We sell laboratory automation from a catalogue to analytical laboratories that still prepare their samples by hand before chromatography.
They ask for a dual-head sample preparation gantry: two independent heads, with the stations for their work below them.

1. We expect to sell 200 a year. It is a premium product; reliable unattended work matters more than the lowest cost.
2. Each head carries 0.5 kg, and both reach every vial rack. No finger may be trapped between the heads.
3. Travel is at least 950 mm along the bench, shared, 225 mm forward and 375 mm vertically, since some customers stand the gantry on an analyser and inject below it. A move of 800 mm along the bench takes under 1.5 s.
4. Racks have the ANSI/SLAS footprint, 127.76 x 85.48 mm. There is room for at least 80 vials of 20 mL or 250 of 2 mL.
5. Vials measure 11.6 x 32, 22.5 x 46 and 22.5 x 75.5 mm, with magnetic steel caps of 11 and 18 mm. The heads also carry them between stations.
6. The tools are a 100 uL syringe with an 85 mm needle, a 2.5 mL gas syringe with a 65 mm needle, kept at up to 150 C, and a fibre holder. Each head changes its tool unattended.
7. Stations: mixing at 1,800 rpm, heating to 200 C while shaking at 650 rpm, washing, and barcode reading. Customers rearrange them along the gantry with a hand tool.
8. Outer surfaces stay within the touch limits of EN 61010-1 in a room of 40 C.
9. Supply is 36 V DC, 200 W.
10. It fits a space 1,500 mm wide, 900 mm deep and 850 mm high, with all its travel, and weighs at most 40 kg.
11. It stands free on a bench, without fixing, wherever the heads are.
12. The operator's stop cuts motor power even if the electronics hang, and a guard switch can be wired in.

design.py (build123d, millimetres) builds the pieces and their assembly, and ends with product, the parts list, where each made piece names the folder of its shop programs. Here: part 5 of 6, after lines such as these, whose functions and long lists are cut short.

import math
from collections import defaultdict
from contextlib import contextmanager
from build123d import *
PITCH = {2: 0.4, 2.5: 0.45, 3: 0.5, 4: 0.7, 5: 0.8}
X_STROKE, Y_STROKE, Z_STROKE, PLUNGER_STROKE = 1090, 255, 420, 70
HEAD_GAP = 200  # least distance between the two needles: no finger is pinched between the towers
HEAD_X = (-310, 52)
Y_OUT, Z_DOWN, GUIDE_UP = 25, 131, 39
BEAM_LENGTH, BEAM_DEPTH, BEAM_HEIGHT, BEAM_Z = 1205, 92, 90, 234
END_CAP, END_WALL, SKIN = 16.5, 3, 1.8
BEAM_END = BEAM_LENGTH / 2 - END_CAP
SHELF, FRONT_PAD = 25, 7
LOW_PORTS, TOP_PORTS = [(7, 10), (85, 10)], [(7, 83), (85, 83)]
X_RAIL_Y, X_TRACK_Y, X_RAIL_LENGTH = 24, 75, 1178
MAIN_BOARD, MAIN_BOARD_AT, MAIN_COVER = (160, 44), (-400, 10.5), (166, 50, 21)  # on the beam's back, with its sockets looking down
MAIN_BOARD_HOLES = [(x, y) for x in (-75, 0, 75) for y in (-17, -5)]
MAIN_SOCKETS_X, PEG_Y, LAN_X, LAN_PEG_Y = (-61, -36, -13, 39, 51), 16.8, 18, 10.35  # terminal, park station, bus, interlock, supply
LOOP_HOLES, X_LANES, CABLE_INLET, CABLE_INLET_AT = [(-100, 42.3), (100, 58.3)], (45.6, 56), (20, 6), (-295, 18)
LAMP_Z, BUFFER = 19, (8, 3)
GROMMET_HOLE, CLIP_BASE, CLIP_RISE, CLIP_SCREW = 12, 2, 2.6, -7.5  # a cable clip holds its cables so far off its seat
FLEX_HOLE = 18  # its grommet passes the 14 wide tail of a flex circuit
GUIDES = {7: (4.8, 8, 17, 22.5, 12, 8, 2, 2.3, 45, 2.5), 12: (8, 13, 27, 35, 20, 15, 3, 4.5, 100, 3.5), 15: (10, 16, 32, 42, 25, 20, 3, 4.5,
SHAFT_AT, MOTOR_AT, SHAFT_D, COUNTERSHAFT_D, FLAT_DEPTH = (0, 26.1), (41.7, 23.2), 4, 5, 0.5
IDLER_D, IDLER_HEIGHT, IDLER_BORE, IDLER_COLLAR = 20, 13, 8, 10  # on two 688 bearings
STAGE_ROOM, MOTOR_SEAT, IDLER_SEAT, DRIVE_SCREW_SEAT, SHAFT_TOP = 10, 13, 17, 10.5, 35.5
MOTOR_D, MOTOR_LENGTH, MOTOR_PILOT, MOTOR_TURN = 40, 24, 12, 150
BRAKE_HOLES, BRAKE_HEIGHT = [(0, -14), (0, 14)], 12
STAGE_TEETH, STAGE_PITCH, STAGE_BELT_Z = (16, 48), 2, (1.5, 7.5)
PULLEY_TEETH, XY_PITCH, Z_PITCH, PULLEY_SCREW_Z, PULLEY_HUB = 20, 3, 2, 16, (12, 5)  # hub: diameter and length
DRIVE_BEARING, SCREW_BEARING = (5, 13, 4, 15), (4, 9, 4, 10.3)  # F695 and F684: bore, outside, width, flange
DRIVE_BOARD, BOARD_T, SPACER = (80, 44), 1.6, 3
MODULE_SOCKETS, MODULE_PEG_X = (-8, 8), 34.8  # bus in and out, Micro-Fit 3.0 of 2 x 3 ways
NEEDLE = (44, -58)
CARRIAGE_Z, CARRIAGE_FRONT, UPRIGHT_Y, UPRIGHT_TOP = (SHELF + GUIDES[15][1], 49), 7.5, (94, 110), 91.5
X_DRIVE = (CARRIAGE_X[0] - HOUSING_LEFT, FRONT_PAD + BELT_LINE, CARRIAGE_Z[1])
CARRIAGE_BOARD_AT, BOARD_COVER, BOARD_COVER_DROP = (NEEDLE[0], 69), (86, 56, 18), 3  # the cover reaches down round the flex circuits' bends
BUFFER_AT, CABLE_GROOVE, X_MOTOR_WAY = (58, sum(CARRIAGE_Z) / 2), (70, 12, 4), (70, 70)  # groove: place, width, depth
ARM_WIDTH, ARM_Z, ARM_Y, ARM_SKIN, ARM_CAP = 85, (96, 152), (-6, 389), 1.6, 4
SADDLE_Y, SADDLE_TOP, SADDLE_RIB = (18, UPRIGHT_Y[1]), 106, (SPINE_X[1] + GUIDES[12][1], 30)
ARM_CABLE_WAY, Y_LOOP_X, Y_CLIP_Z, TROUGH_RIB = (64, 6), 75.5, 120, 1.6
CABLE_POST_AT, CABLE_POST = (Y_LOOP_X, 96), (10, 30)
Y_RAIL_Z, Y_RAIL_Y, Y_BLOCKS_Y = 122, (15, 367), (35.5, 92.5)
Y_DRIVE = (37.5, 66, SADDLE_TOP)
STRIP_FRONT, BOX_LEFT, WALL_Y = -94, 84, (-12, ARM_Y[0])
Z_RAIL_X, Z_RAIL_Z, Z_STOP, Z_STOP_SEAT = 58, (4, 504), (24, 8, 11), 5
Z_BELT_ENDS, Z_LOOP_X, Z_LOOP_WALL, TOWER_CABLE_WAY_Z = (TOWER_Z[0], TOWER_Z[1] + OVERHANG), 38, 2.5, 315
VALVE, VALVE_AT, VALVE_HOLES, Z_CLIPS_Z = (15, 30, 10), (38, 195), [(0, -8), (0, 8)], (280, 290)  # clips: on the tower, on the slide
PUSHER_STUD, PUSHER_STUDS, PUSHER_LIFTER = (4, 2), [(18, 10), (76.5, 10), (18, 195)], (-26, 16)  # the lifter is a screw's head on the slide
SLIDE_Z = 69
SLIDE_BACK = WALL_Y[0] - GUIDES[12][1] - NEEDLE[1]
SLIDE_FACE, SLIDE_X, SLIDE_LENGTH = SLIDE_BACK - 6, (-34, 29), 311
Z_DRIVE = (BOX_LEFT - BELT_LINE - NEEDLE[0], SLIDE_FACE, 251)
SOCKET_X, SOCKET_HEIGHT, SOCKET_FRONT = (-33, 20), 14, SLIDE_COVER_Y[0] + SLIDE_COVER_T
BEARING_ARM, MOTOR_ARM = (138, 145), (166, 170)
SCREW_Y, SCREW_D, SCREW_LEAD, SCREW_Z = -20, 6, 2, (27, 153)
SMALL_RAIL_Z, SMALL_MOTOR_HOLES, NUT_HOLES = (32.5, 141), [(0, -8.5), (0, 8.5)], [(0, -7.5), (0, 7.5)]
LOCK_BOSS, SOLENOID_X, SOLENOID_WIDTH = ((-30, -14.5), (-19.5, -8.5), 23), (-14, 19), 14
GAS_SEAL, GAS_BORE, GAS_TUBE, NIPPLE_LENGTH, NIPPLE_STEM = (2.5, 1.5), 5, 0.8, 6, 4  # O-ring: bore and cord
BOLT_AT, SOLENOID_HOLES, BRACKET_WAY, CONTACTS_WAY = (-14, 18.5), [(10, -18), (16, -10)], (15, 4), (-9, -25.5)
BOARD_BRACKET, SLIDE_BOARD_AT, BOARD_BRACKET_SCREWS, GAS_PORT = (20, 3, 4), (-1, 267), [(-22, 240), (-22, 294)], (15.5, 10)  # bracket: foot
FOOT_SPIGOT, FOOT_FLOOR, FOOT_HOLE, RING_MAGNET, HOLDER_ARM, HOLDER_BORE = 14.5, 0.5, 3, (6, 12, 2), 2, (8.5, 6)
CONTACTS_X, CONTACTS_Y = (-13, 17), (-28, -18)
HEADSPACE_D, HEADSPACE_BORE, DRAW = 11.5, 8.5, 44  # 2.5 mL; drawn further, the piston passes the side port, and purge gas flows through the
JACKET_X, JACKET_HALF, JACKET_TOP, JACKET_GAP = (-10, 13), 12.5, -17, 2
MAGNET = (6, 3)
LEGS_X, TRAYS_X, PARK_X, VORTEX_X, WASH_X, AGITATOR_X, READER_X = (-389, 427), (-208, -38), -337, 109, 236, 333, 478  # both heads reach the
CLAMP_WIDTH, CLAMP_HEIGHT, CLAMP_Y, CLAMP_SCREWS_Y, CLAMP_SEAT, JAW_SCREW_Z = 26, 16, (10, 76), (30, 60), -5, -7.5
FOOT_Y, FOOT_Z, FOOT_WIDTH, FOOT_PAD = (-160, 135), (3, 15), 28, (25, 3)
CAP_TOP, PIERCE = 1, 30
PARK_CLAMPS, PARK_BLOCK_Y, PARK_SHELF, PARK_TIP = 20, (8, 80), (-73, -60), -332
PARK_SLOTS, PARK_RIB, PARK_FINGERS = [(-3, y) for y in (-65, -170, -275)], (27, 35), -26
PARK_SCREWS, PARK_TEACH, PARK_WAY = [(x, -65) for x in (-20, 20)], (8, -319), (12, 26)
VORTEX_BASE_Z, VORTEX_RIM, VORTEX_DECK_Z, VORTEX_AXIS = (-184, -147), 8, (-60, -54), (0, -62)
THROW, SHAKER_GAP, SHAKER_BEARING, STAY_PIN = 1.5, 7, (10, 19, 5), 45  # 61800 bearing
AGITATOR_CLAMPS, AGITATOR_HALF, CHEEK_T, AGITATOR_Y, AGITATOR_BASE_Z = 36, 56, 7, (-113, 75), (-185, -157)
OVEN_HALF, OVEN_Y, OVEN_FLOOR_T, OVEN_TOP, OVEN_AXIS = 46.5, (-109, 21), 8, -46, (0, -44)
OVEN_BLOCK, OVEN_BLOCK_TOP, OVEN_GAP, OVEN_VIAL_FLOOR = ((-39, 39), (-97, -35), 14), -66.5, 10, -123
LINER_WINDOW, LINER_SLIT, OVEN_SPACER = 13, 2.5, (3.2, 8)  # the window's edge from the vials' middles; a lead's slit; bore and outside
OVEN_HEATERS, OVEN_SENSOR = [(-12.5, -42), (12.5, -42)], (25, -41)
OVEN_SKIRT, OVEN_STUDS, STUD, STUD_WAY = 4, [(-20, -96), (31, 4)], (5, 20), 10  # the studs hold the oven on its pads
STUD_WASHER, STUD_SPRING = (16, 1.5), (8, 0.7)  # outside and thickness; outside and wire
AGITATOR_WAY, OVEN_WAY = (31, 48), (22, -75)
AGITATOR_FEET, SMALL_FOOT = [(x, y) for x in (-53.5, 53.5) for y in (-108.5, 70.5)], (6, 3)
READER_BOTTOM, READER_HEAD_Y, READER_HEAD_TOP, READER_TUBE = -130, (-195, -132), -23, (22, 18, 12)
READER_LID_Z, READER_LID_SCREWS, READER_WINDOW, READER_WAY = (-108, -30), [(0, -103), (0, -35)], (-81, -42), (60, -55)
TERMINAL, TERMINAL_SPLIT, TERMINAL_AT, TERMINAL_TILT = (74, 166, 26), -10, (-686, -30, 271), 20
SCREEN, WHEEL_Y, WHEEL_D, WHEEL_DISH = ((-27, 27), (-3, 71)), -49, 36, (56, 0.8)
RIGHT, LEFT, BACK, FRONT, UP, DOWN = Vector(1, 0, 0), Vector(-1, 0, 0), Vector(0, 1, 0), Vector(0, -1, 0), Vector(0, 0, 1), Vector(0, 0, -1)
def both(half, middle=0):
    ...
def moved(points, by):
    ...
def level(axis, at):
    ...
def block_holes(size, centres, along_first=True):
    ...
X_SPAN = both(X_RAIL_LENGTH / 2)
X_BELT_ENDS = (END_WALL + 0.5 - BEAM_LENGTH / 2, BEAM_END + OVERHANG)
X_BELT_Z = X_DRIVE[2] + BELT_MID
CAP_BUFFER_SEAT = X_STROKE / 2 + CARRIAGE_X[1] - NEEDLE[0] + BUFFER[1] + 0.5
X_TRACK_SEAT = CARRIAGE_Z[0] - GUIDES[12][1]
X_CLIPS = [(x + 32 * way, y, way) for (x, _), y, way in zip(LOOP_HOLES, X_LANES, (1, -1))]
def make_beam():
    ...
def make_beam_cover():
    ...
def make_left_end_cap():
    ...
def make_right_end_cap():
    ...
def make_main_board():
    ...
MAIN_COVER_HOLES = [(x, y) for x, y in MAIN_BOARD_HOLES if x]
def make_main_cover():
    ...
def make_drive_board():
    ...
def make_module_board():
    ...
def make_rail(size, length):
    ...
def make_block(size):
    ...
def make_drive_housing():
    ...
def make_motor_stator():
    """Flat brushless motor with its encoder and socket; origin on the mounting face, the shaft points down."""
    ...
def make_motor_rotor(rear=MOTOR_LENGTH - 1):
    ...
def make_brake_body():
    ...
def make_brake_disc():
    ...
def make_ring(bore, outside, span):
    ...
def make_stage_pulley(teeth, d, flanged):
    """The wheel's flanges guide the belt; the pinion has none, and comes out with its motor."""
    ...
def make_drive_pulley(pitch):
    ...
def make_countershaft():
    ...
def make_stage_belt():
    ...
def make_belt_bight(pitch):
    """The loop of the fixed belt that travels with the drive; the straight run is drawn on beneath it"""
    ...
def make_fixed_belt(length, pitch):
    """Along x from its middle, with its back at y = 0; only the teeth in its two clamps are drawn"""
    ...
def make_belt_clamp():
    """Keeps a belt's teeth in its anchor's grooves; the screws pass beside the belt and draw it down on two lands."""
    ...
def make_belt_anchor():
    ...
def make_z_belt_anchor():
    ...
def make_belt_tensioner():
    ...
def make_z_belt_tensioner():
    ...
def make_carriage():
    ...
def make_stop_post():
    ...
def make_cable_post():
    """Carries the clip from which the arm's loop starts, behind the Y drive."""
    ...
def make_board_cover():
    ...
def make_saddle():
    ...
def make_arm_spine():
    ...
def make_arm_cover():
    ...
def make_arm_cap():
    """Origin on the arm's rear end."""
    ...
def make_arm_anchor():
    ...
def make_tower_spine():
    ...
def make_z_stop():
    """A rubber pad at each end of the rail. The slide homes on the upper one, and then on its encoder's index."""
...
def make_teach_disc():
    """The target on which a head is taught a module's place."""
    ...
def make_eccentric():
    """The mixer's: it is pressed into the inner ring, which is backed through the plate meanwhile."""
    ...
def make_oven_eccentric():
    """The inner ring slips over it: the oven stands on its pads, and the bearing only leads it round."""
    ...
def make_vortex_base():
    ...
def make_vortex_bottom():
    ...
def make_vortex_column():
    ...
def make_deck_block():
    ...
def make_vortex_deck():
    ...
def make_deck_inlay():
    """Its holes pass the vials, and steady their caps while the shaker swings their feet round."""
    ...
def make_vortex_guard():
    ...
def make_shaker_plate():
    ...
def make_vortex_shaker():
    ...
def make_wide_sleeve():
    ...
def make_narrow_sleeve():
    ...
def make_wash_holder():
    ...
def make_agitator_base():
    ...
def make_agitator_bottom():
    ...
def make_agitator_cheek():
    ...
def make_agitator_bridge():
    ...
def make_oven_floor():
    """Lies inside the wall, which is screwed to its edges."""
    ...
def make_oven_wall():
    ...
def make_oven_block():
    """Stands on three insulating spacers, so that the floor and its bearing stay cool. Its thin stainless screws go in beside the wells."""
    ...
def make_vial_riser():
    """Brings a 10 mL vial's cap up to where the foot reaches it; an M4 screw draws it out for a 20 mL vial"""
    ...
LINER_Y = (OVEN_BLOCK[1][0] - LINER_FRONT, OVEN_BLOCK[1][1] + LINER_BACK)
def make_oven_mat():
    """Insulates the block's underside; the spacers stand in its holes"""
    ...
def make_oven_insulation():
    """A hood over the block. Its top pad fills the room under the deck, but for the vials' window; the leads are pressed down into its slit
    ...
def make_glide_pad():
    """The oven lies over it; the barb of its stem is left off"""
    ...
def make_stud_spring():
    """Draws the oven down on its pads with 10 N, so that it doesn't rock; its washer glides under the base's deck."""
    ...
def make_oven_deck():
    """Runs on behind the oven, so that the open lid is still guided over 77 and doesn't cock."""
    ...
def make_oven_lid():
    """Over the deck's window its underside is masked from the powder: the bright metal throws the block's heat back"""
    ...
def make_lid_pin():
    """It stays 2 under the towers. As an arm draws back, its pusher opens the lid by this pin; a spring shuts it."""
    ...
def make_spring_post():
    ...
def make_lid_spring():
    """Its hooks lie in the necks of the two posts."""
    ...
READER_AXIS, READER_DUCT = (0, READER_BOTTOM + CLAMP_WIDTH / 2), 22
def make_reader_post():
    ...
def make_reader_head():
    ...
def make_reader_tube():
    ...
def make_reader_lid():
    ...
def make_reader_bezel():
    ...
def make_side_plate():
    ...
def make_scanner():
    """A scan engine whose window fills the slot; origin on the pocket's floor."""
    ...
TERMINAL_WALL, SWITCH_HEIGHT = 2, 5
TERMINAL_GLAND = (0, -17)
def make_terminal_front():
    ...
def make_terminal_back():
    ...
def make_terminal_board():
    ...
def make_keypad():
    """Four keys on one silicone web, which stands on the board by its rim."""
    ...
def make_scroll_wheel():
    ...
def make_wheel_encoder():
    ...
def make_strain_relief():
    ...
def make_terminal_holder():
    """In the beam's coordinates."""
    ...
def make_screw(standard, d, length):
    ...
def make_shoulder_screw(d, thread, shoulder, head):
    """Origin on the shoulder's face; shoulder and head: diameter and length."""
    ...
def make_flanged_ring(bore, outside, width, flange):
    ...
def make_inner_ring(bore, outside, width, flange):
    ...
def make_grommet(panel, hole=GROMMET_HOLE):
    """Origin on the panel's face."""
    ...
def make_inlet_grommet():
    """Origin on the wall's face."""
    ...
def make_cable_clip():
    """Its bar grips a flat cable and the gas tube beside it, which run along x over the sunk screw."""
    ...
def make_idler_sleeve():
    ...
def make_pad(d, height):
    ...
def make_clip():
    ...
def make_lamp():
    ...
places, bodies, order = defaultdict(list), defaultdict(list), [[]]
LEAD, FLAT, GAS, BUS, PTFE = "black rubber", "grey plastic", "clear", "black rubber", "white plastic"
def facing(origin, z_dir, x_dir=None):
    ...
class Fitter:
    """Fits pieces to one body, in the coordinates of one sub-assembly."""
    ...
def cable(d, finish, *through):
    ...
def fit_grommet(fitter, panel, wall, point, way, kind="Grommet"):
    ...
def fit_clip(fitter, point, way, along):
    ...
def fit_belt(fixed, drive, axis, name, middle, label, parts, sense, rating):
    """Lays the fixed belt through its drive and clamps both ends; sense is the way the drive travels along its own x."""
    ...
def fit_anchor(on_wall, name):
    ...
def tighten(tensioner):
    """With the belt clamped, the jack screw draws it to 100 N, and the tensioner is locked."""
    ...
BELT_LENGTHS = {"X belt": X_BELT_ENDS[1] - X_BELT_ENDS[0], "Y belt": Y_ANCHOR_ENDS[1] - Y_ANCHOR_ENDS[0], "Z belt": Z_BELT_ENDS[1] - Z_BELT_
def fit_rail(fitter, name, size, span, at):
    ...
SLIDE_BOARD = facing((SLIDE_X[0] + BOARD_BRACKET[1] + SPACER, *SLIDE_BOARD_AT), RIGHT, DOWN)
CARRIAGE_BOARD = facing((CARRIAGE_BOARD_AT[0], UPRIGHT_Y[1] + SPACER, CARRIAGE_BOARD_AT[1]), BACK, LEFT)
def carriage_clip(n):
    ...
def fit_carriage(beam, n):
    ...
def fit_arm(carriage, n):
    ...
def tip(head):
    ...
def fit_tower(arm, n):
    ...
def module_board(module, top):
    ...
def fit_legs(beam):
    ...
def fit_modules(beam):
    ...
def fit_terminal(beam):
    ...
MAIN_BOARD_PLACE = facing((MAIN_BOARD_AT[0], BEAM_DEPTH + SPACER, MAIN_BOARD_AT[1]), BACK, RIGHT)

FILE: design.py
def fit_machine():
    beam = Fitter(Pos(0, 0, BEAM_Z), "frame")
    profile = beam.fit("Beam", UP)
    for hole, (x, y, way) in zip(LOOP_HOLES, X_CLIPS):
        fit_grommet(beam, 2.5, profile, (*hole, SHELF), UP, "Flex grommet")
        fit_clip(beam, (x, y, SHELF), UP, RIGHT * way)
    beam.fit("Inlet grommet", BACK, facing((CABLE_INLET_AT[0], BEAM_DEPTH, CABLE_INLET_AT[1]), BACK, RIGHT), 10, snap=profile)
    board = beam.within(MAIN_BOARD_PLACE)
    board.fit_all("Spacer", UP, [Pos(*p, -SPACER) for p in MAIN_BOARD_HOLES], 20)
    board.fit("Main board", UP, travel=30)
    board.screws("Button screw M3x8", UP, BOARD_T, [p for p in MAIN_BOARD_HOLES if p not in MAIN_COVER_HOLES])
    board.fit("Main cover", UP, travel=30)
    board.screws("Cap screw M3x10", UP, BOARD_T + 2, MAIN_COVER_HOLES)
    fit_rail(beam, "X rail", 15, X_SPAN, Pos(0, X_RAIL_Y, SHELF))
    fit_rail(beam, "X track", 12, X_SPAN, Pos(0, X_TRACK_Y, X_TRACK_SEAT))
    anchor, tensioner = (beam.within(facing((end, FRONT_PAD, X_BELT_Z), BACK, way)) for end, way in zip(X_BELT_ENDS, (RIGHT, LEFT)))
    fit_anchor(anchor, "Belt anchor")
    carriages = [fit_carriage(beam, n) for n in (1, 2)]
    tensioner.fit("Belt tensioner", UP, travel=20)
    for carriage, drive, parts in carriages:
        fit_belt(beam, drive, carriage.body, "X belt", Pos(sum(X_BELT_ENDS) / 2, X_DRIVE[1], X_BELT_Z), "XY", parts, 1, {"speed": 800})
    tighten(tensioner)
    beam.fit("Beam cover", RIGHT, travel=BEAM_LENGTH)  # slides off again under the arms
    for name, way in (("Left end cap", LEFT), ("Right end cap", RIGHT)):
        end = beam.within(Pos(way * BEAM_END))
        with end.group(name.lower(), way):
            cap = end.fit(name, way)
            end.fit("Buffer", -way, facing((way.X * (CAP_BUFFER_SEAT - BEAM_END), *BUFFER_AT), way), glue=cap)
            if way == RIGHT:
                end.fit("Status lamp", BACK, facing((END_CAP / 2, 3, LAMP_Z + 1), FRONT), 10, glue=cap)
        end.screws("Cap screw M4x20", way, way.X * 11, LOW_PORTS + TOP_PORTS)
    fit_legs(beam)
    terminal = fit_terminal(beam)
    heads = []
    for n, (carriage, _, _) in enumerate(carriages, 1):
        arm = fit_arm(carriage, n)
        heads.append((carriage, arm, fit_tower(arm, n)))
    fit_modules(beam)
    lay_cables(beam, terminal, heads)


# Each head's bus is two flex circuits, 6 wide where they roll and cut to their course between. Each ends in stiffened tails, 14 wide, for 13-way ZIF sockets.
# Where they roll, their leaves lie loose on each other; each leaf is one layer of 18 um rolled copper between two equal polyimide films.
FLEX_LEAVES, FLEX_LEAF = 4, 0.07
FLAT_CABLE, FLEX_Z, PLUG_TOP = FLEX_LEAVES * FLEX_LEAF, BOARD_T + 1, BOARD_T + 6  # the flex's thickness; where it enters its socket; where a lead leaves an upright one
BOARD_SOCKETS = {"bus in": (-21.4, -17.7), "bus out": (-0.4, -17.7), "outputs": (21, -18), **{f"motor {k}": (x, 18.4) for k, x in enumerate((-21, 0, 21), 1)}}
OVEN_SOCKETS = [(x, 18.4) for x in (-6, 2, 10)]  # on a module's board: two heaters and the probe
HEAD_SOCKETS, LAMP_SOCKET = [(63, 11), (75.5, 11)], (67, -4)


def run(fitter, *points):
    """Points of a cable, each with its heading; a bare point heads from the one before to the one after."""
    spots = [Vector(p[0] if len(p) == 2 else p) for p in points]
    return fitter.via(*[(tuple(spots[k]), Vector(p[1] if len(p) == 2 else spots[k + 1] - spots[k - 1]).normalized()) for k, p in enumerate(points)])


def backward(points):
    return [[body, at, [-v for v in way]] for body, at, way in points[::-1]]


def slide_plug(slide, socket):
    """The end of a lead, in a socket of the slide's board."""
    return slide.within(SLIDE_BOARD).via(((*BOARD_SOCKETS[socket], PLUG_TOP), DOWN))


def low_plug(board, at, way):
    """The end of a lead that comes along a board to an upright socket."""
    return run(board, ((*at, PLUG_TOP + 2), way + DOWN / 2))


def flex_plug(board, socket):
    """A flex circuit's tail, in a socket at a drive board's edge."""
    x, y = BOARD_SOCKETS[socket]
    return board.via(*[((x, y - out, FLEX_Z), BACK) for out in (5, 1)])


def main_plug(beam, k, aside=0):
    """The end of a cable, from below into one of the main board's outside sockets."""
    x, mouth = MAIN_SOCKETS_X[k] + aside, MAIN_COVER[1] / 2
    return beam.within(MAIN_BOARD_PLACE).via(*[((x, y, BOARD_T + 3.5), FRONT) for y in (mouth + 6, mouth - 5)])


def into_beam(beam, aside, z, *on_board):
    """A cable's way from a socket under the main board's cover, or from outside, through the inlet into the beam's box."""
    x, way_out = CABLE_INLET_AT[0] + aside, (MAIN_COVER[0] / 2 + 1, HEAD_SOCKETS[0][1])
    start = run(beam.within(MAIN_BOARD_PLACE), *[(p, RIGHT) for p in (*on_board, (*way_out, on_board[-1][2]))]) if on_board else run(beam, ((x, BEAM_DEPTH + 20, z), FRONT))
    return start + run(beam, *[((x, y, z), FRONT) for y in (BEAM_DEPTH + 3, BEAM_DEPTH - 10)])


def beam_loop(beam, carriage, n, o):
    """From the beam's box through the shelf, along it, and back under the carriage to its groove; o is the distance from the flex's middle."""
    hole_x, (clip_x, lane, sense), (end_x, _, seat) = LOOP_HOLES[n - 1][0], X_CLIPS[n - 1], carriage_clip(n)
    out, back, y, under = RIGHT * sense, LEFT * sense, lane - sense * o, CARRIAGE_Z[0] - 0.6
    turn = (sense * (X_STROKE / 2 - HEAD_GAP + 120) + HEAD_X[n - 1] + end_x - 8) / 2
    in_beam = run(beam, ((CABLE_INLET_AT[0] + 50, y, 13), RIGHT), ((hole_x - 10, y, 13), RIGHT), *[((hole_x, y, SHELF + z), UP) for z in (-3.5, 1)],
                  ((hole_x + 8 * sense, y, SHELF + 6), out), *[((clip_x + x * sense, y, SHELF + CLIP_RISE), out) for x in (-10, 6)],
                  *[((x, y, SHELF + 0.6), out) for x in (clip_x + 30 * sense, turn)], ((turn + 7.4 * sense, y, (SHELF + CARRIAGE_Z[0]) / 2), UP), ((turn, y, under), back))
    return in_beam + run(carriage, ((end_x + 30 * sense, y, under), back), *[((end_x + x * sense, y, seat - CLIP_RISE), back) for x in (12, -5)],
                         *[((CABLE_GROOVE[0] - 1.7 - o, along, CARRIAGE_Z[0] + 2), BACK) for along in (lane + 14, UPRIGHT_Y[1])])


def arm_loop(carriage, arm, o):
    """From the board's cover up, and in a flat turn over the drive to the post's clip. It rolls upright behind the saddle, lies in the cover's trough, and is clipped again on the tower's wall."""
    x, high, low, behind = Y_LOOP_X - o, SADDLE_TOP + CABLE_POST[1] + CLIP_RISE, ARM_Z[0] + ARM_SKIN + 0.6, UPRIGHT_Y[1] + BOARD_COVER[2] - 3
    r, turn, wall = (high - low) / 2, CABLE_POST_AT[1] + 8.5 + (Y_STROKE + Y_OUT) / 2, WALL_Y[1] + CLIP_RISE
    above = SADDLE_TOP + SHAFT_TOP + 1.5
    return run(carriage, *[((47 + o, behind, z), UP) for z in (84, 100)], ((48 + o, behind, above - 14), UP), *[((49.5 + o, y, above), FRONT) for y in (behind - 14, 86)],
               ((62.5, 73 + o, above), RIGHT), *[((x, y, high), BACK) for y in (86, CABLE_POST_AT[1] + 5)]) + run(
        arm, ((x, turn, high), BACK), ((x, turn + r, low + r), DOWN), *[((x, y, low), FRONT) for y in (turn, wall + 7)], *[((x, wall, z), UP) for z in (low + 7, Y_CLIP_Z + 5)],
        *[((ARM_CABLE_WAY[0] - o, ARM_CABLE_WAY[1] - 3, ARM_Z[1] + z), UP) for z in (-5, 4)])


def tower_loop(arm, slide, o):
    """Through the tower's wall, down its recess, and up the slide's back over its top."""
    x, (tower_z, slide_z), wall_z = Z_LOOP_X + o, Z_CLIPS_Z, TOWER_CABLE_WAY_Z
    recess, slide_back, on_slide = WALL_Y[1] - Z_LOOP_WALL, NEEDLE[1] + SLIDE_BACK, x - NEEDLE[0]
    bight = (tower_z + SLIDE_Z + slide_z - Z_STROKE / 2 - 40) / 2  # the loop hangs down to here; it has 40 to spare
    return run(arm, ((x, 2, wall_z - 10), UP), *[((x, y, wall_z), FRONT) for y in (WALL_Y[1] + 1.5, recess - 1.5)], ((x, recess - 6, wall_z - 8), DOWN),
               *[((x, recess - CLIP_RISE, tower_z + z), DOWN) for z in (10, -6)], *[((x, recess - 0.6, z), DOWN) for z in (tower_z - 30, bight)],
               ((x, (recess + slide_back) / 2, bight - 7.6), FRONT), ((x, slide_back + 0.6, bight), UP)) + run(
        slide, ((on_slide, SLIDE_BACK + 0.6, slide_z - 30), UP), *[((on_slide, SLIDE_BACK + CLIP_RISE, z), UP) for z in (slide_z - 6, SLIDE_LENGTH - 1)], ((on_slide, SLIDE_FACE + 2, SLIDE_LENGTH + 5), FRONT))


def lay_loops(beam, carriage, arm, slide, n):
    """The bus rolls in a loop along each axis, with the purge gas tube beside it, and in the arm the valve's lead too. No loop rolls tighter than R7.4."""
    board, beside, behind, (x, y) = carriage.within(CARRIAGE_BOARD), 3.6, UPRIGHT_Y[1] + BOARD_COVER[2] - 3, HEAD_SOCKETS[n - 1]
    (valve_x, valve_z), valve_y, valve_half = VALVE_AT, WALL_Y[1] + VALVE[2] / 2, VALVE[1] / 2
    tail = [(x + 1, y, FLEX_Z), (x + 5, y, FLEX_Z)] + [(x + 10, y, FLEX_Z + 2.5)] * (n == 1)  # the first runs over the second's socket
    cable(FLAT_CABLE, FLAT, into_beam(beam, -1, CABLE_INLET_AT[1] + 3 - 2 * n, *tail), beam_loop(beam, carriage, n, 0), flex_plug(board, "bus in"))
    out = CARRIAGE_BOARD_AT[0] - BOARD_SOCKETS["bus out"][0]
    cable(FLAT_CABLE, FLAT, backward(flex_plug(board, "bus out")), run(carriage, ((out, behind - 4.7, CARRIAGE_Z[0] + 0.5), BACK), ((out, behind, CARRIAGE_Z[1]), UP)), arm_loop(carriage, arm, 0),
          run(arm, ((50, 10, valve_z + 25), UP)), tower_loop(arm, slide, 0), run(slide, ((-16, -12, SLIDE_LENGTH + 3), FRONT), ((-25, -30, SLIDE_LENGTH - 12), DOWN)), flex_plug(slide.within(SLIDE_BOARD), "bus in"))
    cable(GAS_TUBE, GAS, into_beam(beam, 9 - 2 * n, CABLE_INLET_AT[1]), beam_loop(beam, carriage, n, beside), run(carriage, ((60, behind, CARRIAGE_Z[1] + 3), UP)), arm_loop(carriage, arm, beside),
          run(arm, ((valve_x, valve_y, valve_z - valve_half), UP)))
    x, y = BRACKET_WAY[0] - 1, BRACKET_WAY[1] + 1.5
    cable(GAS_TUBE, GAS, run(arm, ((valve_x, valve_y, valve_z + valve_half), UP)), tower_loop(arm, slide, beside),
          run(slide, ((-14, 6, SLIDE_LENGTH - 8), DOWN), ((-14, 6, 232), DOWN), *[((x, y, z), DOWN) for z in (190, BEARING_ARM[0] - 5)], *[((*GAS_PORT, z), DOWN) for z in (SOCKET_HEIGHT + 15, 1)]))
    cable(0.8, LEAD, backward(low_plug(board, BOARD_SOCKETS["outputs"], FRONT)), arm_loop(carriage, arm, -beside), run(arm, ((valve_x + 5, valve_y, valve_z - valve_half), UP)))


def motor_plug(drive):
    """Where a drive's motor has its socket, and the way the lead leaves it."""
    way = RIGHT.rotate(Axis.Z, MOTOR_TURN)
    return drive.via((tuple(Vector(*MOTOR_AT, MOTOR_SEAT + 18.5) + way * 22), way))

def lay_leads(carriage, slide):
    """The leads of lock and contact block are threaded with their crimped contacts, which are then put in the plug."""
    board, behind, (x, y), low = carriage.within(CARRIAGE_BOARD), UPRIGHT_Y[1] + BOARD_COVER[2] - 4.5, (X_MOTOR_WAY[0] + 3, X_MOTOR_WAY[1]), CARRIAGE_Z[0] + 1.5
    cable(3, LEAD, motor_plug(carriage.within(Pos(*X_DRIVE))), run(
        carriage, ((36, 64, 79), BACK), ((52, 78, 72), RIGHT), ((x, y - 1, 56), DOWN), ((x, y - 0.5, low + 8), DOWN), ((x, y + 12, low), BACK), ((x, UPRIGHT_Y[1] + 2, low), BACK), ((x, behind, low + 11), UP)),
        low_plug(board, BOARD_SOCKETS["motor 1"], BACK))
    cable(3, LEAD, motor_plug(carriage.within(facing(Y_DRIVE, UP, FRONT))), run(carriage, ((73, 54, 142), (-0.3, 1, 0.6)), ((64, 72, 147), (-0.4, 1, 0)), ((58, 100, 146), BACK), ((56, behind - 3, 116), DOWN), ((54, behind - 1, 97), DOWN)),
          low_plug(board, moved([BOARD_SOCKETS["motor 2"]], (-6, 0))[0], FRONT))

    def from_below(socket):
        return low_plug(slide.within(SLIDE_BOARD), BOARD_SOCKETS[socket], BACK)

    cable(3, LEAD, motor_plug(slide.within(facing(Z_DRIVE, FRONT, UP))), run(slide, ((-13, -4, 262), LEFT), ((-17, 8, 276), (0, 1, 1))), from_below("motor 1"))
    cable(2, LEAD, run(slide, ((4, -16, Z_DRIVE[2] + MOTOR_AT[0] - 16.5), DOWN), ((-4, -18, 254), (-1, 0, -1))), slide_plug(slide, "outputs"))
    for x, socket, z in zip(SCREW_LINES, ("motor 2", "motor 3"), (254, 238)):
        cable(3, LEAD, run(slide, ((x, SCREW_Y + 13, MOTOR_ARM[1] + 49), BACK), ((x / 2 - 9, 3, 227), UP), ((-16, 9, z), (0, 1, 2))), from_below(socket))
    for start, (x, y) in ((run(slide, ((14, BOLT_AT[0], LOCK_BOSS[2]), UP)), (BRACKET_WAY[0] + 1.6, BRACKET_WAY[1])),
                          (run(slide, ((*CONTACTS_WAY, 5), UP), ((*CONTACTS_WAY, 13), UP), ((2, -29, 21), RIGHT), ((14, -28, 32), UP)), (BRACKET_WAY[0] - 0.8, BRACKET_WAY[1] - 1.3))):
        cable(1.8, LEAD, start, run(slide, ((x, y, 90), UP), ((x, y, MOTOR_ARM[1] + 5), UP), ((x, y - 12, 218), (0, -1, 2)), ((0, y - 20, 240), LEFT)), slide_plug(slide, "outputs"))


def lay_modules(beam):
    park, vortex, agitator, reader = (beam.within(Pos(x, 0, 0)) for x in (PARK_X, VORTEX_X, AGITATOR_X, READER_X))
    oven = agitator.within(body="agitator shaker")
    bus_socket = MAIN_BOARD_AT[0] + MAIN_SOCKETS_X[2]
    low, rear = PARK_SHELF[0] - 1.5, BEAM_DEPTH + 6
    for k, (x, y) in enumerate(PARK_SENSORS):
        aside = 2.1 * (k - 1)
        lane, hole = (middle + aside for middle in (PARK_RIB[0] - 6, PARK_WAY[0]))
        cable(2, LEAD, run(park, ((x, y, PARK_SHELF[0]), DOWN), ((x + 4, y + 8, low - 4), BACK), ((lane, y + 24, low - 6), BACK), ((lane, -10, low - 8), BACK), ((hole, PARK_WAY[1] - 8, low - 11), BACK),
                           ((hole, PARK_WAY[1], low - 2), UP), ((hole, PARK_BLOCK_Y[1], -54), BACK)),
              run(beam, ((PARK_X + hole - 18, rear - 8 + aside, aside - 52), LEFT), ((bus_socket - 10 + aside, rear - 6, aside - 46), (-1, 0.3, 0.6))), main_plug(beam, 1, aside))
    vortex_board, agitator_board = module_board(vortex, VORTEX_BASE_Z[1]), module_board(agitator, AGITATOR_BASE_Z[1])

    def bus_plug(board, k):
        """The end of a bus cable, from behind into a module's socket for the bus in or out."""
        y, z = MODULE_SOCKETS[k], BOARD_T + 3.7
        return board.via(((MODULE_PEG_X + 33, y, z - 15), UP), *[((MODULE_PEG_X + x, y, z), LEFT) for x in (18, 0)])

    cable(4, BUS, backward(main_plug(beam, 2)), run(beam, ((bus_socket + 22, rear + 4, -44), RIGHT), ((bus_socket + 105, rear + 2, -36), (2, 0, 1)), ((bus_socket + 190, rear, 8), RIGHT),
                                                    ((VORTEX_X - 45, rear, 8), RIGHT), ((VORTEX_X - 8, rear, -45), DOWN)), bus_plug(vortex_board, 0))
    cable(4, BUS, backward(bus_plug(vortex_board, 1)), run(vortex, ((26, rear, -88), RIGHT)), run(beam, ((266, rear, -132), RIGHT), ((300, rear, -112), RIGHT)), bus_plug(agitator_board, 0))
    scanner = CLAMP_Y[0] + 30
    # The reader's cable, like the park station's, stays with it, and is plugged in from outside.
    cable(4, BUS, backward(bus_plug(agitator_board, 1)), run(agitator, ((30, rear, -95), (0.4, 0, 1)), (62, rear, -45), ((95, rear, 6), RIGHT)),
          run(reader, ((10, rear, 4), RIGHT), ((34, 75, -35), DOWN), ((CLAMP_X[1] + 2, *READER_WAY), LEFT), ((CLAMP_X[1] - 5, *READER_WAY), LEFT), ((-2, scanner, READER_WAY[1]), FRONT)))
    near, far = CLAMP_Y[0] + READER_DUCT, READER_HEAD_Y[1] - READER_DUCT
    cable(2, LEAD, run(reader, ((0, near, READER_WINDOW[0] - 6), DOWN), ((0, near, READER_AXIS[1] + 8), DOWN), ((0, near - 10, READER_AXIS[1]), FRONT),
                       ((0, far + 10, READER_AXIS[1]), FRONT), ((0, far, READER_AXIS[1] + 8), UP), ((0, far, READER_WINDOW[0] - 6), UP)))
    for module, board, (x, y), top in ((vortex, vortex_board, VORTEX_AXIS, VORTEX_BASE_Z[1]), (agitator, agitator_board, OVEN_AXIS, AGITATOR_BASE_Z[1])):
        cable(3, LEAD, run(module, ((x, y + 22, top - 21.5), BACK), ((x + 8, -6, top - 24), (1, 2, 0))), low_plug(board, BOARD_SOCKETS["motor 1"], RIGHT))
    for k, (at, socket) in enumerate(zip((*OVEN_HEATERS, OVEN_SENSOR), OVEN_SOCKETS)):
        x, way_x, top = OVEN_WAY[0] + 2.1 * (k - 1), AGITATOR_WAY[0] - 2.1 * (k - 1), AGITATOR_BASE_Z[1]
        cable(2, PTFE, run(oven, ((*at, OVEN_BLOCK_TOP), UP), *[((at[0], y, OVEN_BLOCK_TOP + 7), BACK) for y in (at[1] + 8, LINER_Y[1])],
                           *[((x, y, OVEN_WAY[1]), BACK) for y in (OVEN_Y[1] - 12, OVEN_Y[1] + 3)]),
              run(agitator, ((x + 4, 42, -100), DOWN), *[((way_x, AGITATOR_WAY[1], top + z), DOWN) for z in (8, -14)], ((way_x - 3, AGITATOR_WAY[1] - 7, top - 24), (-1, -2, 0))), low_plug(agitator_board, socket, FRONT))


def lay_cables(beam, terminal, heads):
    for n, (carriage, arm, slide) in enumerate(heads, 1):
        lay_loops(beam, carriage, arm, slide, n)
        lay_leads(carriage, slide)
    lay_modules(beam)
    lamp_x = BEAM_END + END_CAP / 2
    cable(1.6, LEAD, into_beam(beam, -6, CABLE_INLET_AT[1], (*LAMP_SOCKET, PLUG_TOP + 1)), run(beam, ((CABLE_INLET_AT[0] + 30, 70, 13), RIGHT), ((BEAM_END - 80, 66, 13), RIGHT), ((BEAM_END - 4, 36, 15), RIGHT), ((lamp_x, 20, LAMP_Z), FRONT), ((lamp_x, 3, LAMP_Z + 1), FRONT)))
    # A jumper closes the interlock until a guard's switch is wired to it.
    x, mouth = MAIN_SOCKETS_X[3], MAIN_COVER[1] / 2
    cable(1.2, LEAD, run(beam.within(MAIN_BOARD_PLACE), ((x, mouth - 5, 3.5), BACK), ((x, mouth + 3, 2.5), BACK), ((x, mouth + 7, 6.5), UP), ((x, mouth + 3, 10.5), FRONT), ((x, mouth - 5, 7), FRONT)))
    cable(0.3, FLAT, run(terminal, ((0, 62, -TERMINAL_WALL - 4.1), FRONT), ((0, 51, TERMINAL_SPLIT + 1), FRONT)))  # the display's tail
    gland = [((TERMINAL_GLAND[0], y - TERMINAL[1] / 2, TERMINAL_GLAND[1]), FRONT) for y in (12, -24)]
    # The bend relief is moulded on to this cable.
    cable(5, BUS, terminal.via(*gland), run(beam, ((-658, -42, -106), (1, 0.55, -0.25)), (-612, -5, -110), (-562, 35, -94), (-515, 80, -62), ((-478, 100, -46), (1, 0.2, 0.5))), main_plug(beam, 0))


# ---------------------------------------------------------------- Materials, finishes and bought units
ALUMINIUM, EXTRUSION, SHEET, STAINLESS = "aluminium 6061-T6", "aluminium 6063-T6", "aluminium 5052-H32", "stainless steel 303"
NYLON, ACETAL, LAMINATE = "PA12", "acetal (POM)", "phenolic laminate"
WHITE, PALE, GREY, DARK, SATIN = "#ecedf0 paint", "#dadde4 paint", "#85868b paint", "#4d4b49 paint", "#bcb8b1 paint"
BARE, STEEL, BLACK, OLIVE = "aluminium", "stainless steel", "black plastic", "#a8a17c plastic"
MOTOR = "flat brushless servo motor 36 V 40 W, 0.12 N m at 1.2 A, with 2048-count encoder and index"
SMALL_MOTOR = "brushless servo motor 22 mm, 36 V 30 W, 0.045 N m at 0.9 A, with encoder and index"
BRAKE = "power-off brake 36 V 4 W, 0.2 N m"
XY_BELT_SET = "belt rack set HTD 3M-9: open timing belt, fixed at its ends, and 20-tooth pulley"
Z_BELT_SET = "belt rack set 2GT-9: open timing belt, fixed at its ends, and 20-tooth pulley"
IDLER = "smooth idler 20 x 10 on two ball bearings"
LEAD_SCREW = "lead screw 6 x 2 with preloaded polymer nut"
SOLENOID = "pull solenoid 36 V, 30 W at 10% duty and 3 W held, 3 mm stroke, with return spring and tapered bolt"
SYRINGE = "liquid syringe 100 uL with necked plunger, needle 85 mm"
HEADSPACE_SYRINGE = "gas-tight syringe 2.5 mL with side port and necked plunger, needle 65 mm"
FIBRE = "SPME fibre holder with necked plunger"
WHEEL = "scroll wheel encoder with push button"
STANDARDS = {"Cap": "ISO4762", "Sunk": "ISO10642", "Button": "ISO7380", "Set": "ISO4026", "Tapping": "TAPPING"}


def guide_name(size):
    return f"linear ball guide MGN{size}C, rail and preloaded blocks"


def tapped(d, axis, span, points, male=False, pitch=None):
    ends = [[list(level(axis, at).from_local_coords(p)) for at in span] for p in points]
    return [{"male": male, "d": d, "pitch": pitch or PITCH[d], "from": a, "to": b} for a, b in ends]


def block_threads(size):
    top, thread, depth = GUIDES[size][1], GUIDES[size][6], GUIDES[size][9]
    return tapped(thread, "z", (top, top - depth), block_holes(size, [(0, 0)]))


def bought(name, material=None, finish=None, **more):
    return {"bought": name, **({"material": material, "finish": finish} if material else {}), **more}


def over(head, x, y):
    return {f"x {head}": x - HEAD_X[head - 1] - NEEDLE[0], f"y {head}": NEEDLE[1] - Y_OUT - y}


COVERED = -2  # with a vial on the magnet, the tip stays so far inside the foot


def needle_out(head, depth):
    """Where the guide stands when the needle's tip is so far under its foot."""
    return {f"guide {head}": tip(head) + depth - (GUIDE_UP + FOOT_BOTTOM)}


def on_cap(head, mouth, depth=COVERED):
    """The guide's foot stays on a vial's cap while the needle's tip goes so far under it."""
    return {f"z {head}": mouth + CAP_TOP + 0.2 - depth - tip(head) - SLIDE_Z, **needle_out(head, depth)}


def stripped(head, mouth):
    """The foot stays on a vial's cap while the magnet is drawn away from it."""
    return on_cap(head, mouth, FOOT_BOTTOM - tip(head))


def copies(name, piece):
    return [at * piece for at in places[name]]


if __name__ == "__main__":
    fit_machine()
    assembly = Compound(children=[
        *copies("Beam", make_beam()),  # Beam
        *copies("Beam cover", make_beam_cover()),  # Beam cover
        *copies("Left end cap", make_left_end_cap()),  # Left end cap
        *copies("Right end cap", make_right_end_cap()),  # Right end cap
        *copies("Main board", make_main_board()),  # Main board
        *copies("Main cover", make_main_cover()),  # Main cover
        *copies("Drive board", make_drive_board()),  # Drive board
        *copies("Module board", make_module_board()),  # Module board
        *copies("Drive housing", make_drive_housing()),  # Drive housing
        *copies("Countershaft", make_countershaft()),  # Countershaft
        *copies("Belt clamp", make_belt_clamp()),  # Belt clamp
        *copies("Belt anchor", make_belt_anchor()),  # Belt anchor
        *copies("Z belt anchor", make_z_belt_anchor()),  # Z belt anchor
        *copies("Belt tensioner", make_belt_tensioner()),  # Belt tensioner
        *copies("Z belt tensioner", make_z_belt_tensioner()),  # Z belt tensioner
        *copies("Carriage", make_carriage()),  # Carriage
        *copies("Stop post", make_stop_post()),  # Stop post
        *copies("Cable post", make_cable_post()),  # Cable post
        *copies("Board cover", make_board_cover()),  # Board cover
        *copies("Saddle", make_saddle()),  # Saddle
        *copies("Arm spine", make_arm_spine()),  # Arm spine
        *copies("Arm cover", make_arm_cover()),  # Arm cover
        *copies("Arm cap", make_arm_cap()),  # Arm cap
        *copies("Arm anchor", make_arm_anchor()),  # Arm anchor
        *copies("Tower spine", make_tower_spine()),  # Tower spine
        *copies("Tower cover", make_tower_cover()),  # Tower cover
        *copies("Tower cap", make_tower_cap()),  # Tower cap
        *copies("Shield", make_shield()),  # Shield
        *copies("Lid pusher", make_lid_pusher()),  # Lid pusher
        *copies("Slide plate", make_slide_plate()),  # Slide plate
        *copies("Board bracket", make_board_bracket()),  # Board bracket
        *copies("Tool socket", make_tool_socket()),  # Tool socket
        *copies("Gas nipple", make_gas_nipple()),  # Gas nipple
        *copies("Screw bracket", make_screw_bracket()),  # Screw bracket
        *copies("Catcher", make_catcher()),  # Catcher
        *copies("Latch", make_latch()),  # Latch
        *copies("Latch spring", make_latch_spring()),  # Latch spring
        *copies("Release ramp", make_release_ramp()),  # Release ramp
        *copies("Coupling", make_coupling()),  # Coupling
        *copies("Slide cover", make_slide_cover()),  # Slide cover
        *copies("Tool body", make_tool_body()),  # Tool body
        *copies("Headspace body", make_headspace_body()),  # Headspace body
        *copies("Syringe nut", make_syringe_nut()),  # Syringe nut
        *copies("Coupling pin", make_coupling_pin()),  # Coupling pin
        *copies("Guide rod", make_guide_rod()),  # Guide rod
        *copies("Stay rod", make_stay_rod()),  # Stay rod
        *copies("Guide foot", make_guide_foot()),  # Guide foot
        *copies("Upper guide", make_upper_guide()),  # Upper guide
        *copies("Foot ring", make_foot_ring()),  # Foot ring
        *copies("Magnet holder", make_magnet_holder()),  # Magnet holder
        *copies("Guide spring", make_guide_spring()),  # Guide spring
        *copies("Heater jacket", make_heater_jacket()),  # Heater jacket
        *copies("Jacket cover", make_jacket_cover()),  # Jacket cover
        *copies("Clamp block", make_clamp_block()),  # Clamp block
        *copies("Clamp jaw", make_clamp_jaw()),  # Clamp jaw
        *copies("Leg", make_leg()),  # Leg
        *copies("Tray post", make_tray_post()),  # Tray post
        *copies("Wash post", make_wash_post()),  # Wash post
        *copies("Foot", make_foot()),  # Foot
        *copies("Tray", make_tray()),  # Tray
        *copies("Rack 15", make_rack_15()),  # Rack 15
        *copies("Rack 54", make_rack_54()),  # Rack 54
        *copies("Park block", make_park_block()),  # Park block
        *copies("Park arm", make_park_arm()),  # Park arm
        *copies("Teach disc", make_teach_disc()),  # Teach disc
        *copies("Eccentric", make_eccentric()),  # Eccentric
        *copies("Oven eccentric", make_oven_eccentric()),  # Oven eccentric
        *copies("Stud spring", make_stud_spring()),  # Stud spring
        *copies("Vortex base", make_vortex_base()),  # Vortex base
        *copies("Vortex bottom", make_vortex_bottom()),  # Vortex bottom
        *copies("Vortex column", make_vortex_column()),  # Vortex column
        *copies("Deck block", make_deck_block()),  # Deck block
        *copies("Vortex deck", make_vortex_deck()),  # Vortex deck
        *copies("Deck inlay", make_deck_inlay()),  # Deck inlay
        *copies("Vortex guard", make_vortex_guard()),  # Vortex guard
        *copies("Shaker plate", make_shaker_plate()),  # Shaker plate
        *copies("Vortex shaker", make_vortex_shaker()),  # Vortex shaker
        *copies("Wide sleeve", make_wide_sleeve()),  # Wide sleeve
        *copies("Narrow sleeve", make_narrow_sleeve()),  # Narrow sleeve
        *copies("Wash holder", make_wash_holder()),  # Wash holder
        *copies("Agitator base", make_agitator_base()),  # Agitator base
        *copies("Agitator bottom", make_agitator_bottom()),  # Agitator bottom
        *copies("Agitator cheek", make_agitator_cheek()),  # Agitator cheek
        *copies("Agitator bridge", make_agitator_bridge()),  # Agitator bridge
        *copies("Oven floor", make_oven_floor()),  # Oven floor
        *copies("Oven wall", make_oven_wall()),  # Oven wall
        *copies("Oven block", make_oven_block()),  # Oven block
        *copies("Vial riser", make_vial_riser()),  # Vial riser
        *copies("Oven deck", make_oven_deck()),  # Oven deck
        *copies("Oven lid", make_oven_lid()),  # Oven lid
        *copies("Lid pin", make_lid_pin()),  # Lid pin
        *copies("Spring post", make_spring_post()),  # Spring post
        *copies("Lid spring", make_lid_spring()),  # Lid spring
        *copies("Reader post", make_reader_post()),  # Reader post
        *copies("Reader head", make_reader_head()),  # Reader head
        *copies("Reader tube", make_reader_tube()),  # Reader tube
        *copies("Reader lid", make_reader_lid()),  # Reader lid
        *copies("Reader bezel", make_reader_bezel()),  # Reader bezel
        *copies("Side plate", make_side_plate()),  # Side plate
        *copies("Terminal front", make_terminal_front()),  # Terminal front
        *copies("Terminal back", make_terminal_back()),  # Terminal back
        *copies("Terminal board", make_terminal_board()),  # Terminal board
        *copies("Keypad", make_keypad()),  # Keypad
        *copies("Terminal holder", make_terminal_holder()),  # Terminal holder
        *copies("X rail", make_rail(15, X_RAIL_LENGTH)),  # X rail
        *copies("X track", make_rail(12, X_RAIL_LENGTH)),  # X track
        *copies("Y rail", make_rail(12, Y_RAIL_Y[1] - Y_RAIL_Y[0])),  # Y rail
        *copies("Z rail", make_rail(12, Z_RAIL_Z[1] - Z_RAIL_Z[0])),  # Z rail
        *copies("Small rail", make_rail(7, SMALL_RAIL_Z[1] - SMALL_RAIL_Z[0])),  # Small rail
        *copies("Block 15", make_block(15)),  # Block 15
        *copies("Block 12", make_block(12)),  # Block 12
        *copies("Block 7", make_block(7)),  # Block 7
        *copies("Motor stator", make_motor_stator()),  # Motor stator
        *copies("Motor rotor", make_motor_rotor()),  # Motor rotor
        *copies("Z motor rotor", make_motor_rotor(MOTOR_LENGTH + BRAKE_HEIGHT - 1)),  # Z motor rotor
        *copies("Brake body", make_brake_body()),  # Brake body
        *copies("Brake disc", make_brake_disc()),  # Brake disc
        *copies("Stage pinion", make_stage_pulley(STAGE_TEETH[0], SHAFT_D, flanged=False)),  # Stage pinion
        *copies("Stage wheel", make_stage_pulley(STAGE_TEETH[1], COUNTERSHAFT_D, flanged=True)),  # Stage wheel
        *copies("Stage belt", make_stage_belt()),  # Stage belt
        *copies("XY pulley", make_drive_pulley(XY_PITCH)),  # XY pulley
        *copies("Z pulley", make_drive_pulley(Z_PITCH)),  # Z pulley
        *copies("XY belt bight", make_belt_bight(XY_PITCH)),  # XY belt bight
        *copies("Z belt bight", make_belt_bight(Z_PITCH)),  # Z belt bight
        *copies("X belt", make_fixed_belt(BELT_LENGTHS["X belt"], XY_PITCH)),  # X belt
        *copies("Y belt", make_fixed_belt(BELT_LENGTHS["Y belt"], XY_PITCH)),  # Y belt
        *copies("Z belt", make_fixed_belt(BELT_LENGTHS["Z belt"], Z_PITCH)),  # Z belt
        *copies("Idler sleeve", make_idler_sleeve()),  # Idler sleeve
        *copies("Idler roller", make_ring(IDLER_BORE + 0.06, IDLER_D, (2, IDLER_HEIGHT - 1.2))),  # Idler roller
        *copies("Drive outer ring", make_flanged_ring(*DRIVE_BEARING)),  # Drive outer ring
        *copies("Drive inner ring", make_inner_ring(*DRIVE_BEARING)),  # Drive inner ring
        *copies("Screw outer ring", make_flanged_ring(*SCREW_BEARING)),  # Screw outer ring
        *copies("Screw inner ring", make_inner_ring(*SCREW_BEARING)),  # Screw inner ring
        *copies("Shaker outer ring", make_ring(13.2, SHAKER_BEARING[1], (0, SHAKER_BEARING[2]))),  # Shaker outer ring
        *copies("Shaker inner ring", make_ring(SHAKER_BEARING[0], 13.1, (0, SHAKER_BEARING[2]))),  # Shaker inner ring
        *copies("Lead screw", make_lead_screw()),  # Lead screw
        *copies("Lead nut", make_lead_nut()),  # Lead nut
        *copies("Small stator", make_small_stator()),  # Small stator
        *copies("Small rotor", make_small_rotor()),  # Small rotor
        *copies("Lock solenoid", make_lock_solenoid()),  # Lock solenoid
        *copies("Lock bolt", make_lock_bolt()),  # Lock bolt
        *copies("Contact block", make_slab((CONTACTS_X[0], 5), CONTACTS_Y, (0, 5), 2)),  # Contact block
        *copies("Contact strip", make_slab(CONTACTS_X, CONTACTS_Y, (-2, 0), 2)),  # Contact strip
        *copies("Magnet", make_ring(0, MAGNET[0], (0, MAGNET[1]))),  # Magnet
        *copies("Ring magnet", make_ring(*RING_MAGNET[:2], (0, RING_MAGNET[2]))),  # Ring magnet
        *copies("Long syringe", make_syringe("Long syringe")),  # Long syringe
        *copies("Syringe", make_syringe("Syringe", HEADSPACE_D, HEADSPACE_BORE, side_port=True)),  # Syringe
        *copies("Fibre holder", make_syringe("Fibre holder")),  # Fibre holder
        *copies("Fibre plunger", make_plunger()),  # Fibre plunger
        *copies("Plunger", make_plunger()),  # Plunger
        *copies("Headspace plunger", make_plunger(HEADSPACE_BORE)),  # Headspace plunger
        *copies("Rod clip", make_clip()),  # Rod clip
        *copies("Jacket heater", make_ring(0, 4, (0, 32))),  # Jacket heater
        *copies("Cartridge heater", make_ring(0, 6.5, (0, 50))),  # Cartridge heater
        *copies("Oven sensor", make_ring(0, 4, (0, 32))),  # Oven sensor
        *copies("Jacket washer", make_ring(3.2, 8, (0, JACKET_GAP))),  # Jacket washer
        *copies("Oven spacer", make_ring(*OVEN_SPACER, (0, OVEN_GAP))),  # Oven spacer
        *copies("Gas valve", make_gas_valve()),  # Gas valve
        *copies("Gas seal", make_gas_seal()),  # Gas seal
        *copies("Port sleeve", make_port_sleeve()),  # Port sleeve
        *copies("Grommet 2", make_grommet(2)),  # Grommet 2
        *copies("Grommet 2.5", make_grommet(2.5)),  # Grommet 2.5
        *copies("Grommet 4", make_grommet(4)),  # Grommet 4
        *copies("Flex grommet 2", make_grommet(2, FLEX_HOLE)),  # Flex grommet 2
        *copies("Flex grommet 2.5", make_grommet(2.5, FLEX_HOLE)),  # Flex grommet 2.5
        *copies("Inlet grommet", make_inlet_grommet()),  # Inlet grommet
        *copies("Cable clip", make_cable_clip()),  # Cable clip
        *copies("Bracket bush", make_ring(6, 7, (BEARING_ARM[0], MOTOR_ARM[1]))),  # Bracket bush
        *copies("Lead bush", make_ring(2.5, 3.5, (0, 8))),  # Lead bush
        *copies("Oven insulation", make_oven_insulation()),  # Oven insulation
        *copies("Oven mat", make_oven_mat()),  # Oven mat
        *copies("Glide pad", make_glide_pad()),  # Glide pad
        *copies("Warning sign", make_slab(both(12.5), both(12.5), (0, 0.2), 2)),  # Warning sign

        *copies("Oven stud", make_shoulder_screw(4, 7, STUD, (9, 4))),  # Oven stud
        *copies("Stud washer", make_ring(STUD[0] + 0.2, STUD_WASHER[0], (0, STUD_WASHER[1]))),  # Stud washer
        *copies("Pusher stud", make_shoulder_screw(3, 4, PUSHER_STUD, (7, 2))),  # Pusher stud
        *copies("Park sensor", make_ring(0, 4, (0, PARK_SHELF[1] - PARK_SHELF[0] - 0.3))),  # Park sensor
        *copies("Scanner", make_scanner()),  # Scanner
        *copies("Display", make_slab(both(30), (SCREEN[1][0] - 1.5, SCREEN[1][1] + 1), (-TERMINAL_WALL - 4, -TERMINAL_WALL), 1)),  # Display
        *copies("Wheel encoder", make_wheel_encoder()),  # Wheel encoder
        *copies("Scroll wheel", make_scroll_wheel()),  # Scroll wheel
        *copies("Strain relief", make_strain_relief()),  # Strain relief
        *copies("Status lamp", make_lamp()),  # Status lamp
        *copies("Buffer", make_pad(*BUFFER)),  # Buffer
        *copies("Z stop", make_z_stop()),  # Z stop
        *copies("Foot pad", make_pad(*FOOT_PAD)),  # Foot pad
        *copies("Small foot", make_pad(*SMALL_FOOT)),  # Small foot
        *copies("Spacer", make_ring(3.2, 6, (0, SPACER))),  # Spacer
        *copies("Dowel 4x12", make_ring(0, 4, (0, 12))),  # Dowel 4x12
        *copies("Dowel 4x20", make_ring(0, 4, (0, 20))),  # Dowel 4x20
        *copies("Dowel 3x16", make_ring(0, 3, (0, 16))),  # Dowel 3x16
        *copies("Locating pin", make_locating_pin()),  # Locating pin
        *copies("Vial 2 mL", make_vial(2)),  # Vial 2 mL
        *copies("Vial 10 mL", make_vial(10)),  # Vial 10 mL
        *copies("Vial 20 mL", make_vial(20)),  # Vial 20 mL
        *copies("Cap 11", make_vial_cap(2)),  # Cap 11
        *copies("Cap 18", make_vial_cap(10)),  # Cap 18
        *copies("Wash cap", make_vial_cap(10)),  # Wash cap
        *copies("Button screw M3x6", make_screw("ISO7380", 3, 6)),  # Button screw M3x6
        *copies("Button screw M3x8", make_screw("ISO7380", 3, 8)),  # Button screw M3x8
        *copies("Button screw M3x12", make_screw("ISO7380", 3, 12)),  # Button screw M3x12
        *copies("Button screw M4x12", make_screw("ISO7380", 4, 12)),  # Button screw M4x12
        *copies("Button screw M4x16", make_screw("ISO7380", 4, 16)),  # Button screw M4x16
        *copies("Cap screw M2x6", make_screw("ISO4762", 2, 6)),  # Cap screw M2x6
        *copies("Cap screw M2x8", make_screw("ISO4762", 2, 8)),  # Cap screw M2x8
        *copies("Cap screw M2x10", make_screw("ISO4762", 2, 10)),  # Cap screw M2x10
        *copies("Cap screw M2x12", make_screw("ISO4762", 2, 12)),  # Cap screw M2x12
        *copies("Cap screw M2.5x16", make_screw("ISO4762", 2.5, 16)),  # Cap screw M2.5x16
        *copies("Cap screw M3x6", make_screw("ISO4762", 3, 6)),  # Cap screw M3x6
        *copies("Cap screw M3x8", make_screw("ISO4762", 3, 8)),  # Cap screw M3x8
        *copies("Cap screw M3x10", make_screw("ISO4762", 3, 10)),  # Cap screw M3x10
        *copies("Cap screw M3x12", make_screw("ISO4762", 3, 12)),  # Cap screw M3x12
        *copies("Cap screw M3x20", make_screw("ISO4762", 3, 20)),  # Cap screw M3x20
        *copies("Cap screw M4x6", make_screw("ISO4762", 4, 6)),  # Cap screw M4x6
        *copies("Cap screw M4x16", make_screw("ISO4762", 4, 16)),  # Cap screw M4x16
        *copies("Cap screw M4x20", make_screw("ISO4762", 4, 20)),  # Cap screw M4x20
        *copies("Cap screw M4x25", make_screw("ISO4762", 4, 25)),  # Cap screw M4x25
        *copies("Cap screw M5x20", make_screw("ISO4762", 5, 20)),  # Cap screw M5x20
        *copies("Set screw M3x4", make_screw("ISO4026", 3, 4)),  # Set screw M3x4
        *copies("Set screw M3x10", make_screw("ISO4026", 3, 10)),  # Set screw M3x10
        *copies("Sunk screw M3x6", make_screw("ISO10642", 3, 6)),  # Sunk screw M3x6
        *copies("Sunk screw M3x8", make_screw("ISO10642", 3, 8)),  # Sunk screw M3x8
        *copies("Sunk screw M3x10", make_screw("ISO10642", 3, 10)),  # Sunk screw M3x10
        *copies("Sunk screw M3x12", make_screw("ISO10642", 3, 12)),  # Sunk screw M3x12
        *copies("Sunk screw M3x25", make_screw("ISO10642", 3, 25)),  # Sunk screw M3x25
        *copies("Sunk screw M4x12", make_screw("ISO10642", 4, 12)),  # Sunk screw M4x12
        *copies("Sunk screw M4x16", make_screw("ISO10642", 4, 16)),  # Sunk screw M4x16
        *copies("Tapping screw 2.2x9.5", make_screw("TAPPING", 2.2, 9.5)),  # Tapping screw 2.2x9.5
        *copies("Tapping screw 2.9x9.5", make_screw("TAPPING", 2.9, 9.5)),  # Tapping screw 2.9x9.5
        *copies("Tapping screw 2.9x13", make_screw("TAPPING", 2.9, 13)),  # Tapping screw 2.9x13
    ])

    made = {
        "Beam": (EXTRUSION, BARE),
        "Beam cover": (EXTRUSION, WHITE),
        "Left end cap": (ALUMINIUM, WHITE),
        "Right end cap": (ALUMINIUM, WHITE),
        "Main board": ("FR4", "green"),
        "Main cover": (NYLON, "#e9eaee plastic"),
        "Drive board": ("FR4", "green"),
        "Module board": ("FR4", "green"),
        "Drive housing": (ALUMINIUM, BARE),
        "Countershaft": (STAINLESS, STEEL),
        "Belt clamp": ("stainless steel 304", STEEL),
        "Belt anchor": (ALUMINIUM, BARE),
        "Z belt anchor": (ALUMINIUM, BARE),
        "Belt tensioner": (ALUMINIUM, BARE),
        "Z belt tensioner": (ALUMINIUM, BARE),
        "Carriage": (EXTRUSION, BARE),
        "Stop post": (ALUMINIUM, BARE),
        "Cable post": (ALUMINIUM, BARE),
        "Board cover": (NYLON, "#e9eaee plastic"),
        "Saddle": (EXTRUSION, "#6a6c70 paint"),
        "Arm spine": (EXTRUSION, BARE),
        "Arm cover": (EXTRUSION, WHITE),
        "Arm cap": (NYLON, WHITE),
        "Arm anchor": (ALUMINIUM, BARE),
        "Tower spine": (EXTRUSION, WHITE),
        "Tower cover": (EXTRUSION, WHITE),
        "Tower cap": ("ABS", "#ecedf0 plastic"),
        "Shield": ("PC", "clear"),
        "Lid pusher": ("stainless steel 304", STEEL),
        "Slide plate": (ALUMINIUM, DARK),
        "Board bracket": (EXTRUSION, BARE),
        "Tool socket": (ALUMINIUM, BARE),
        "Gas nipple": (STAINLESS, STEEL),
        "Screw bracket": (EXTRUSION, BARE),
        "Catcher": (ALUMINIUM, BARE),
        "Latch": (STAINLESS, STEEL),
        "Latch spring": ("stainless steel 304", STEEL),
        "Release ramp": (ACETAL, "#f2f1ec plastic"),
        "Coupling": (ALUMINIUM, BARE),
        "Slide cover": ("stainless steel 304", STEEL),
        "Tool body": (EXTRUSION, BARE),
        "Headspace body": (EXTRUSION, BARE),
        "Syringe nut": (ACETAL, "#f2f1ec plastic"),
        "Coupling pin": (STAINLESS, STEEL),
        "Guide rod": (STAINLESS, STEEL),
        "Stay rod": (STAINLESS, STEEL),
        "Guide foot": (ALUMINIUM, "#1d1d1f paint"),
        "Upper guide": (NYLON, BLACK),
        "Foot ring": (STAINLESS, STEEL),
        "Magnet holder": (ALUMINIUM, BARE),
        "Guide spring": ("stainless steel 304", STEEL),
        "Heater jacket": (ALUMINIUM, BARE),
        "Jacket cover": (ALUMINIUM, BARE),
        "Clamp block": (ALUMINIUM, SATIN),
        "Clamp jaw": (EXTRUSION, SATIN),
        "Leg": (EXTRUSION, PALE),
        "Tray post": (EXTRUSION, PALE),
        "Wash post": (EXTRUSION, PALE),
        "Foot": (ALUMINIUM, PALE),
        "Tray": (ALUMINIUM, WHITE),
        "Rack 15": ("PP", OLIVE),
        "Rack 54": ("PP", OLIVE),
        "Park block": (ALUMINIUM, PALE),
        "Park arm": (EXTRUSION, PALE),
        "Teach disc": ("stainless steel 304", "blackened steel"),
        "Eccentric": ("brass C360", "brass"),
        "Oven eccentric": ("brass C360", "brass"),
        "Stud spring": ("stainless steel 304", STEEL),
        "Vortex base": (ALUMINIUM, "#b3a9a0 paint"),
        "Vortex bottom": (SHEET, BARE),
        "Vortex column": (EXTRUSION, DARK),
        "Deck block": (ALUMINIUM, SATIN),
        "Vortex deck": (ALUMINIUM, SATIN),
        "Deck inlay": (ACETAL, "#f2f1ec plastic"),
        "Vortex guard": ("PC", "clear"),
        "Shaker plate": (ALUMINIUM, BARE),
        "Vortex shaker": (ACETAL, "#f2f1ec plastic"),
        "Wide sleeve": (ACETAL, "#f2f1ec plastic"),
        "Narrow sleeve": (ACETAL, "#f2f1ec plastic"),
        "Wash holder": (ALUMINIUM, PALE),
        "Agitator base": (ALUMINIUM, PALE),
        "Agitator bottom": (SHEET, BARE),
        "Agitator cheek": (ALUMINIUM, PALE),
        "Agitator bridge": (ALUMINIUM, PALE),
        "Oven floor": (ALUMINIUM, "#cfcdc8 paint"),
        "Oven wall": (EXTRUSION, "#cfcdc8 paint"),
        "Oven block": (ALUMINIUM, BARE),
        "Vial riser": (ALUMINIUM, BARE),
        "Oven deck": (LAMINATE, "#d8d6d0 paint"),
        "Oven lid": (EXTRUSION, "#f4f3ee paint"),
        "Lid pin": (STAINLESS, STEEL),
        "Spring post": (STAINLESS, STEEL),
        "Lid spring": ("stainless steel 304", STEEL),
        "Reader post": (ALUMINIUM, GREY),
        "Reader head": (ALUMINIUM, GREY),
        "Reader tube": (EXTRUSION, GREY),
        "Reader lid": (SHEET, "#c4c5c9 paint"),
        "Reader bezel": ("stainless steel 304", STEEL),
        "Side plate": (SHEET, BARE),
        "Terminal front": (NYLON, "#908e8a paint"),
        "Terminal back": (NYLON, "#908e8a paint"),
        "Terminal board": ("FR4", "green"),
        "Keypad": ("silicone", "black rubber"),
        "Terminal holder": (SHEET, WHITE),
    }
    pieces = {
        **{name: {"folder": name.lower().replace(" ", "_"), "material": material, "finish": finish} for name, (material, finish) in made.items()},
        "X rail": bought(guide_name(15), "steel", STEEL),
        "X track": bought(guide_name(12), "steel", STEEL),
        "Y rail": bought(guide_name(12), "steel", STEEL),
        "Z rail": bought(guide_name(12), "steel", STEEL),
        "Small rail": bought(guide_name(7), "steel", STEEL),
        "Block 15": bought(guide_name(15), "steel", STEEL, grams=59, threads=block_threads(15)),
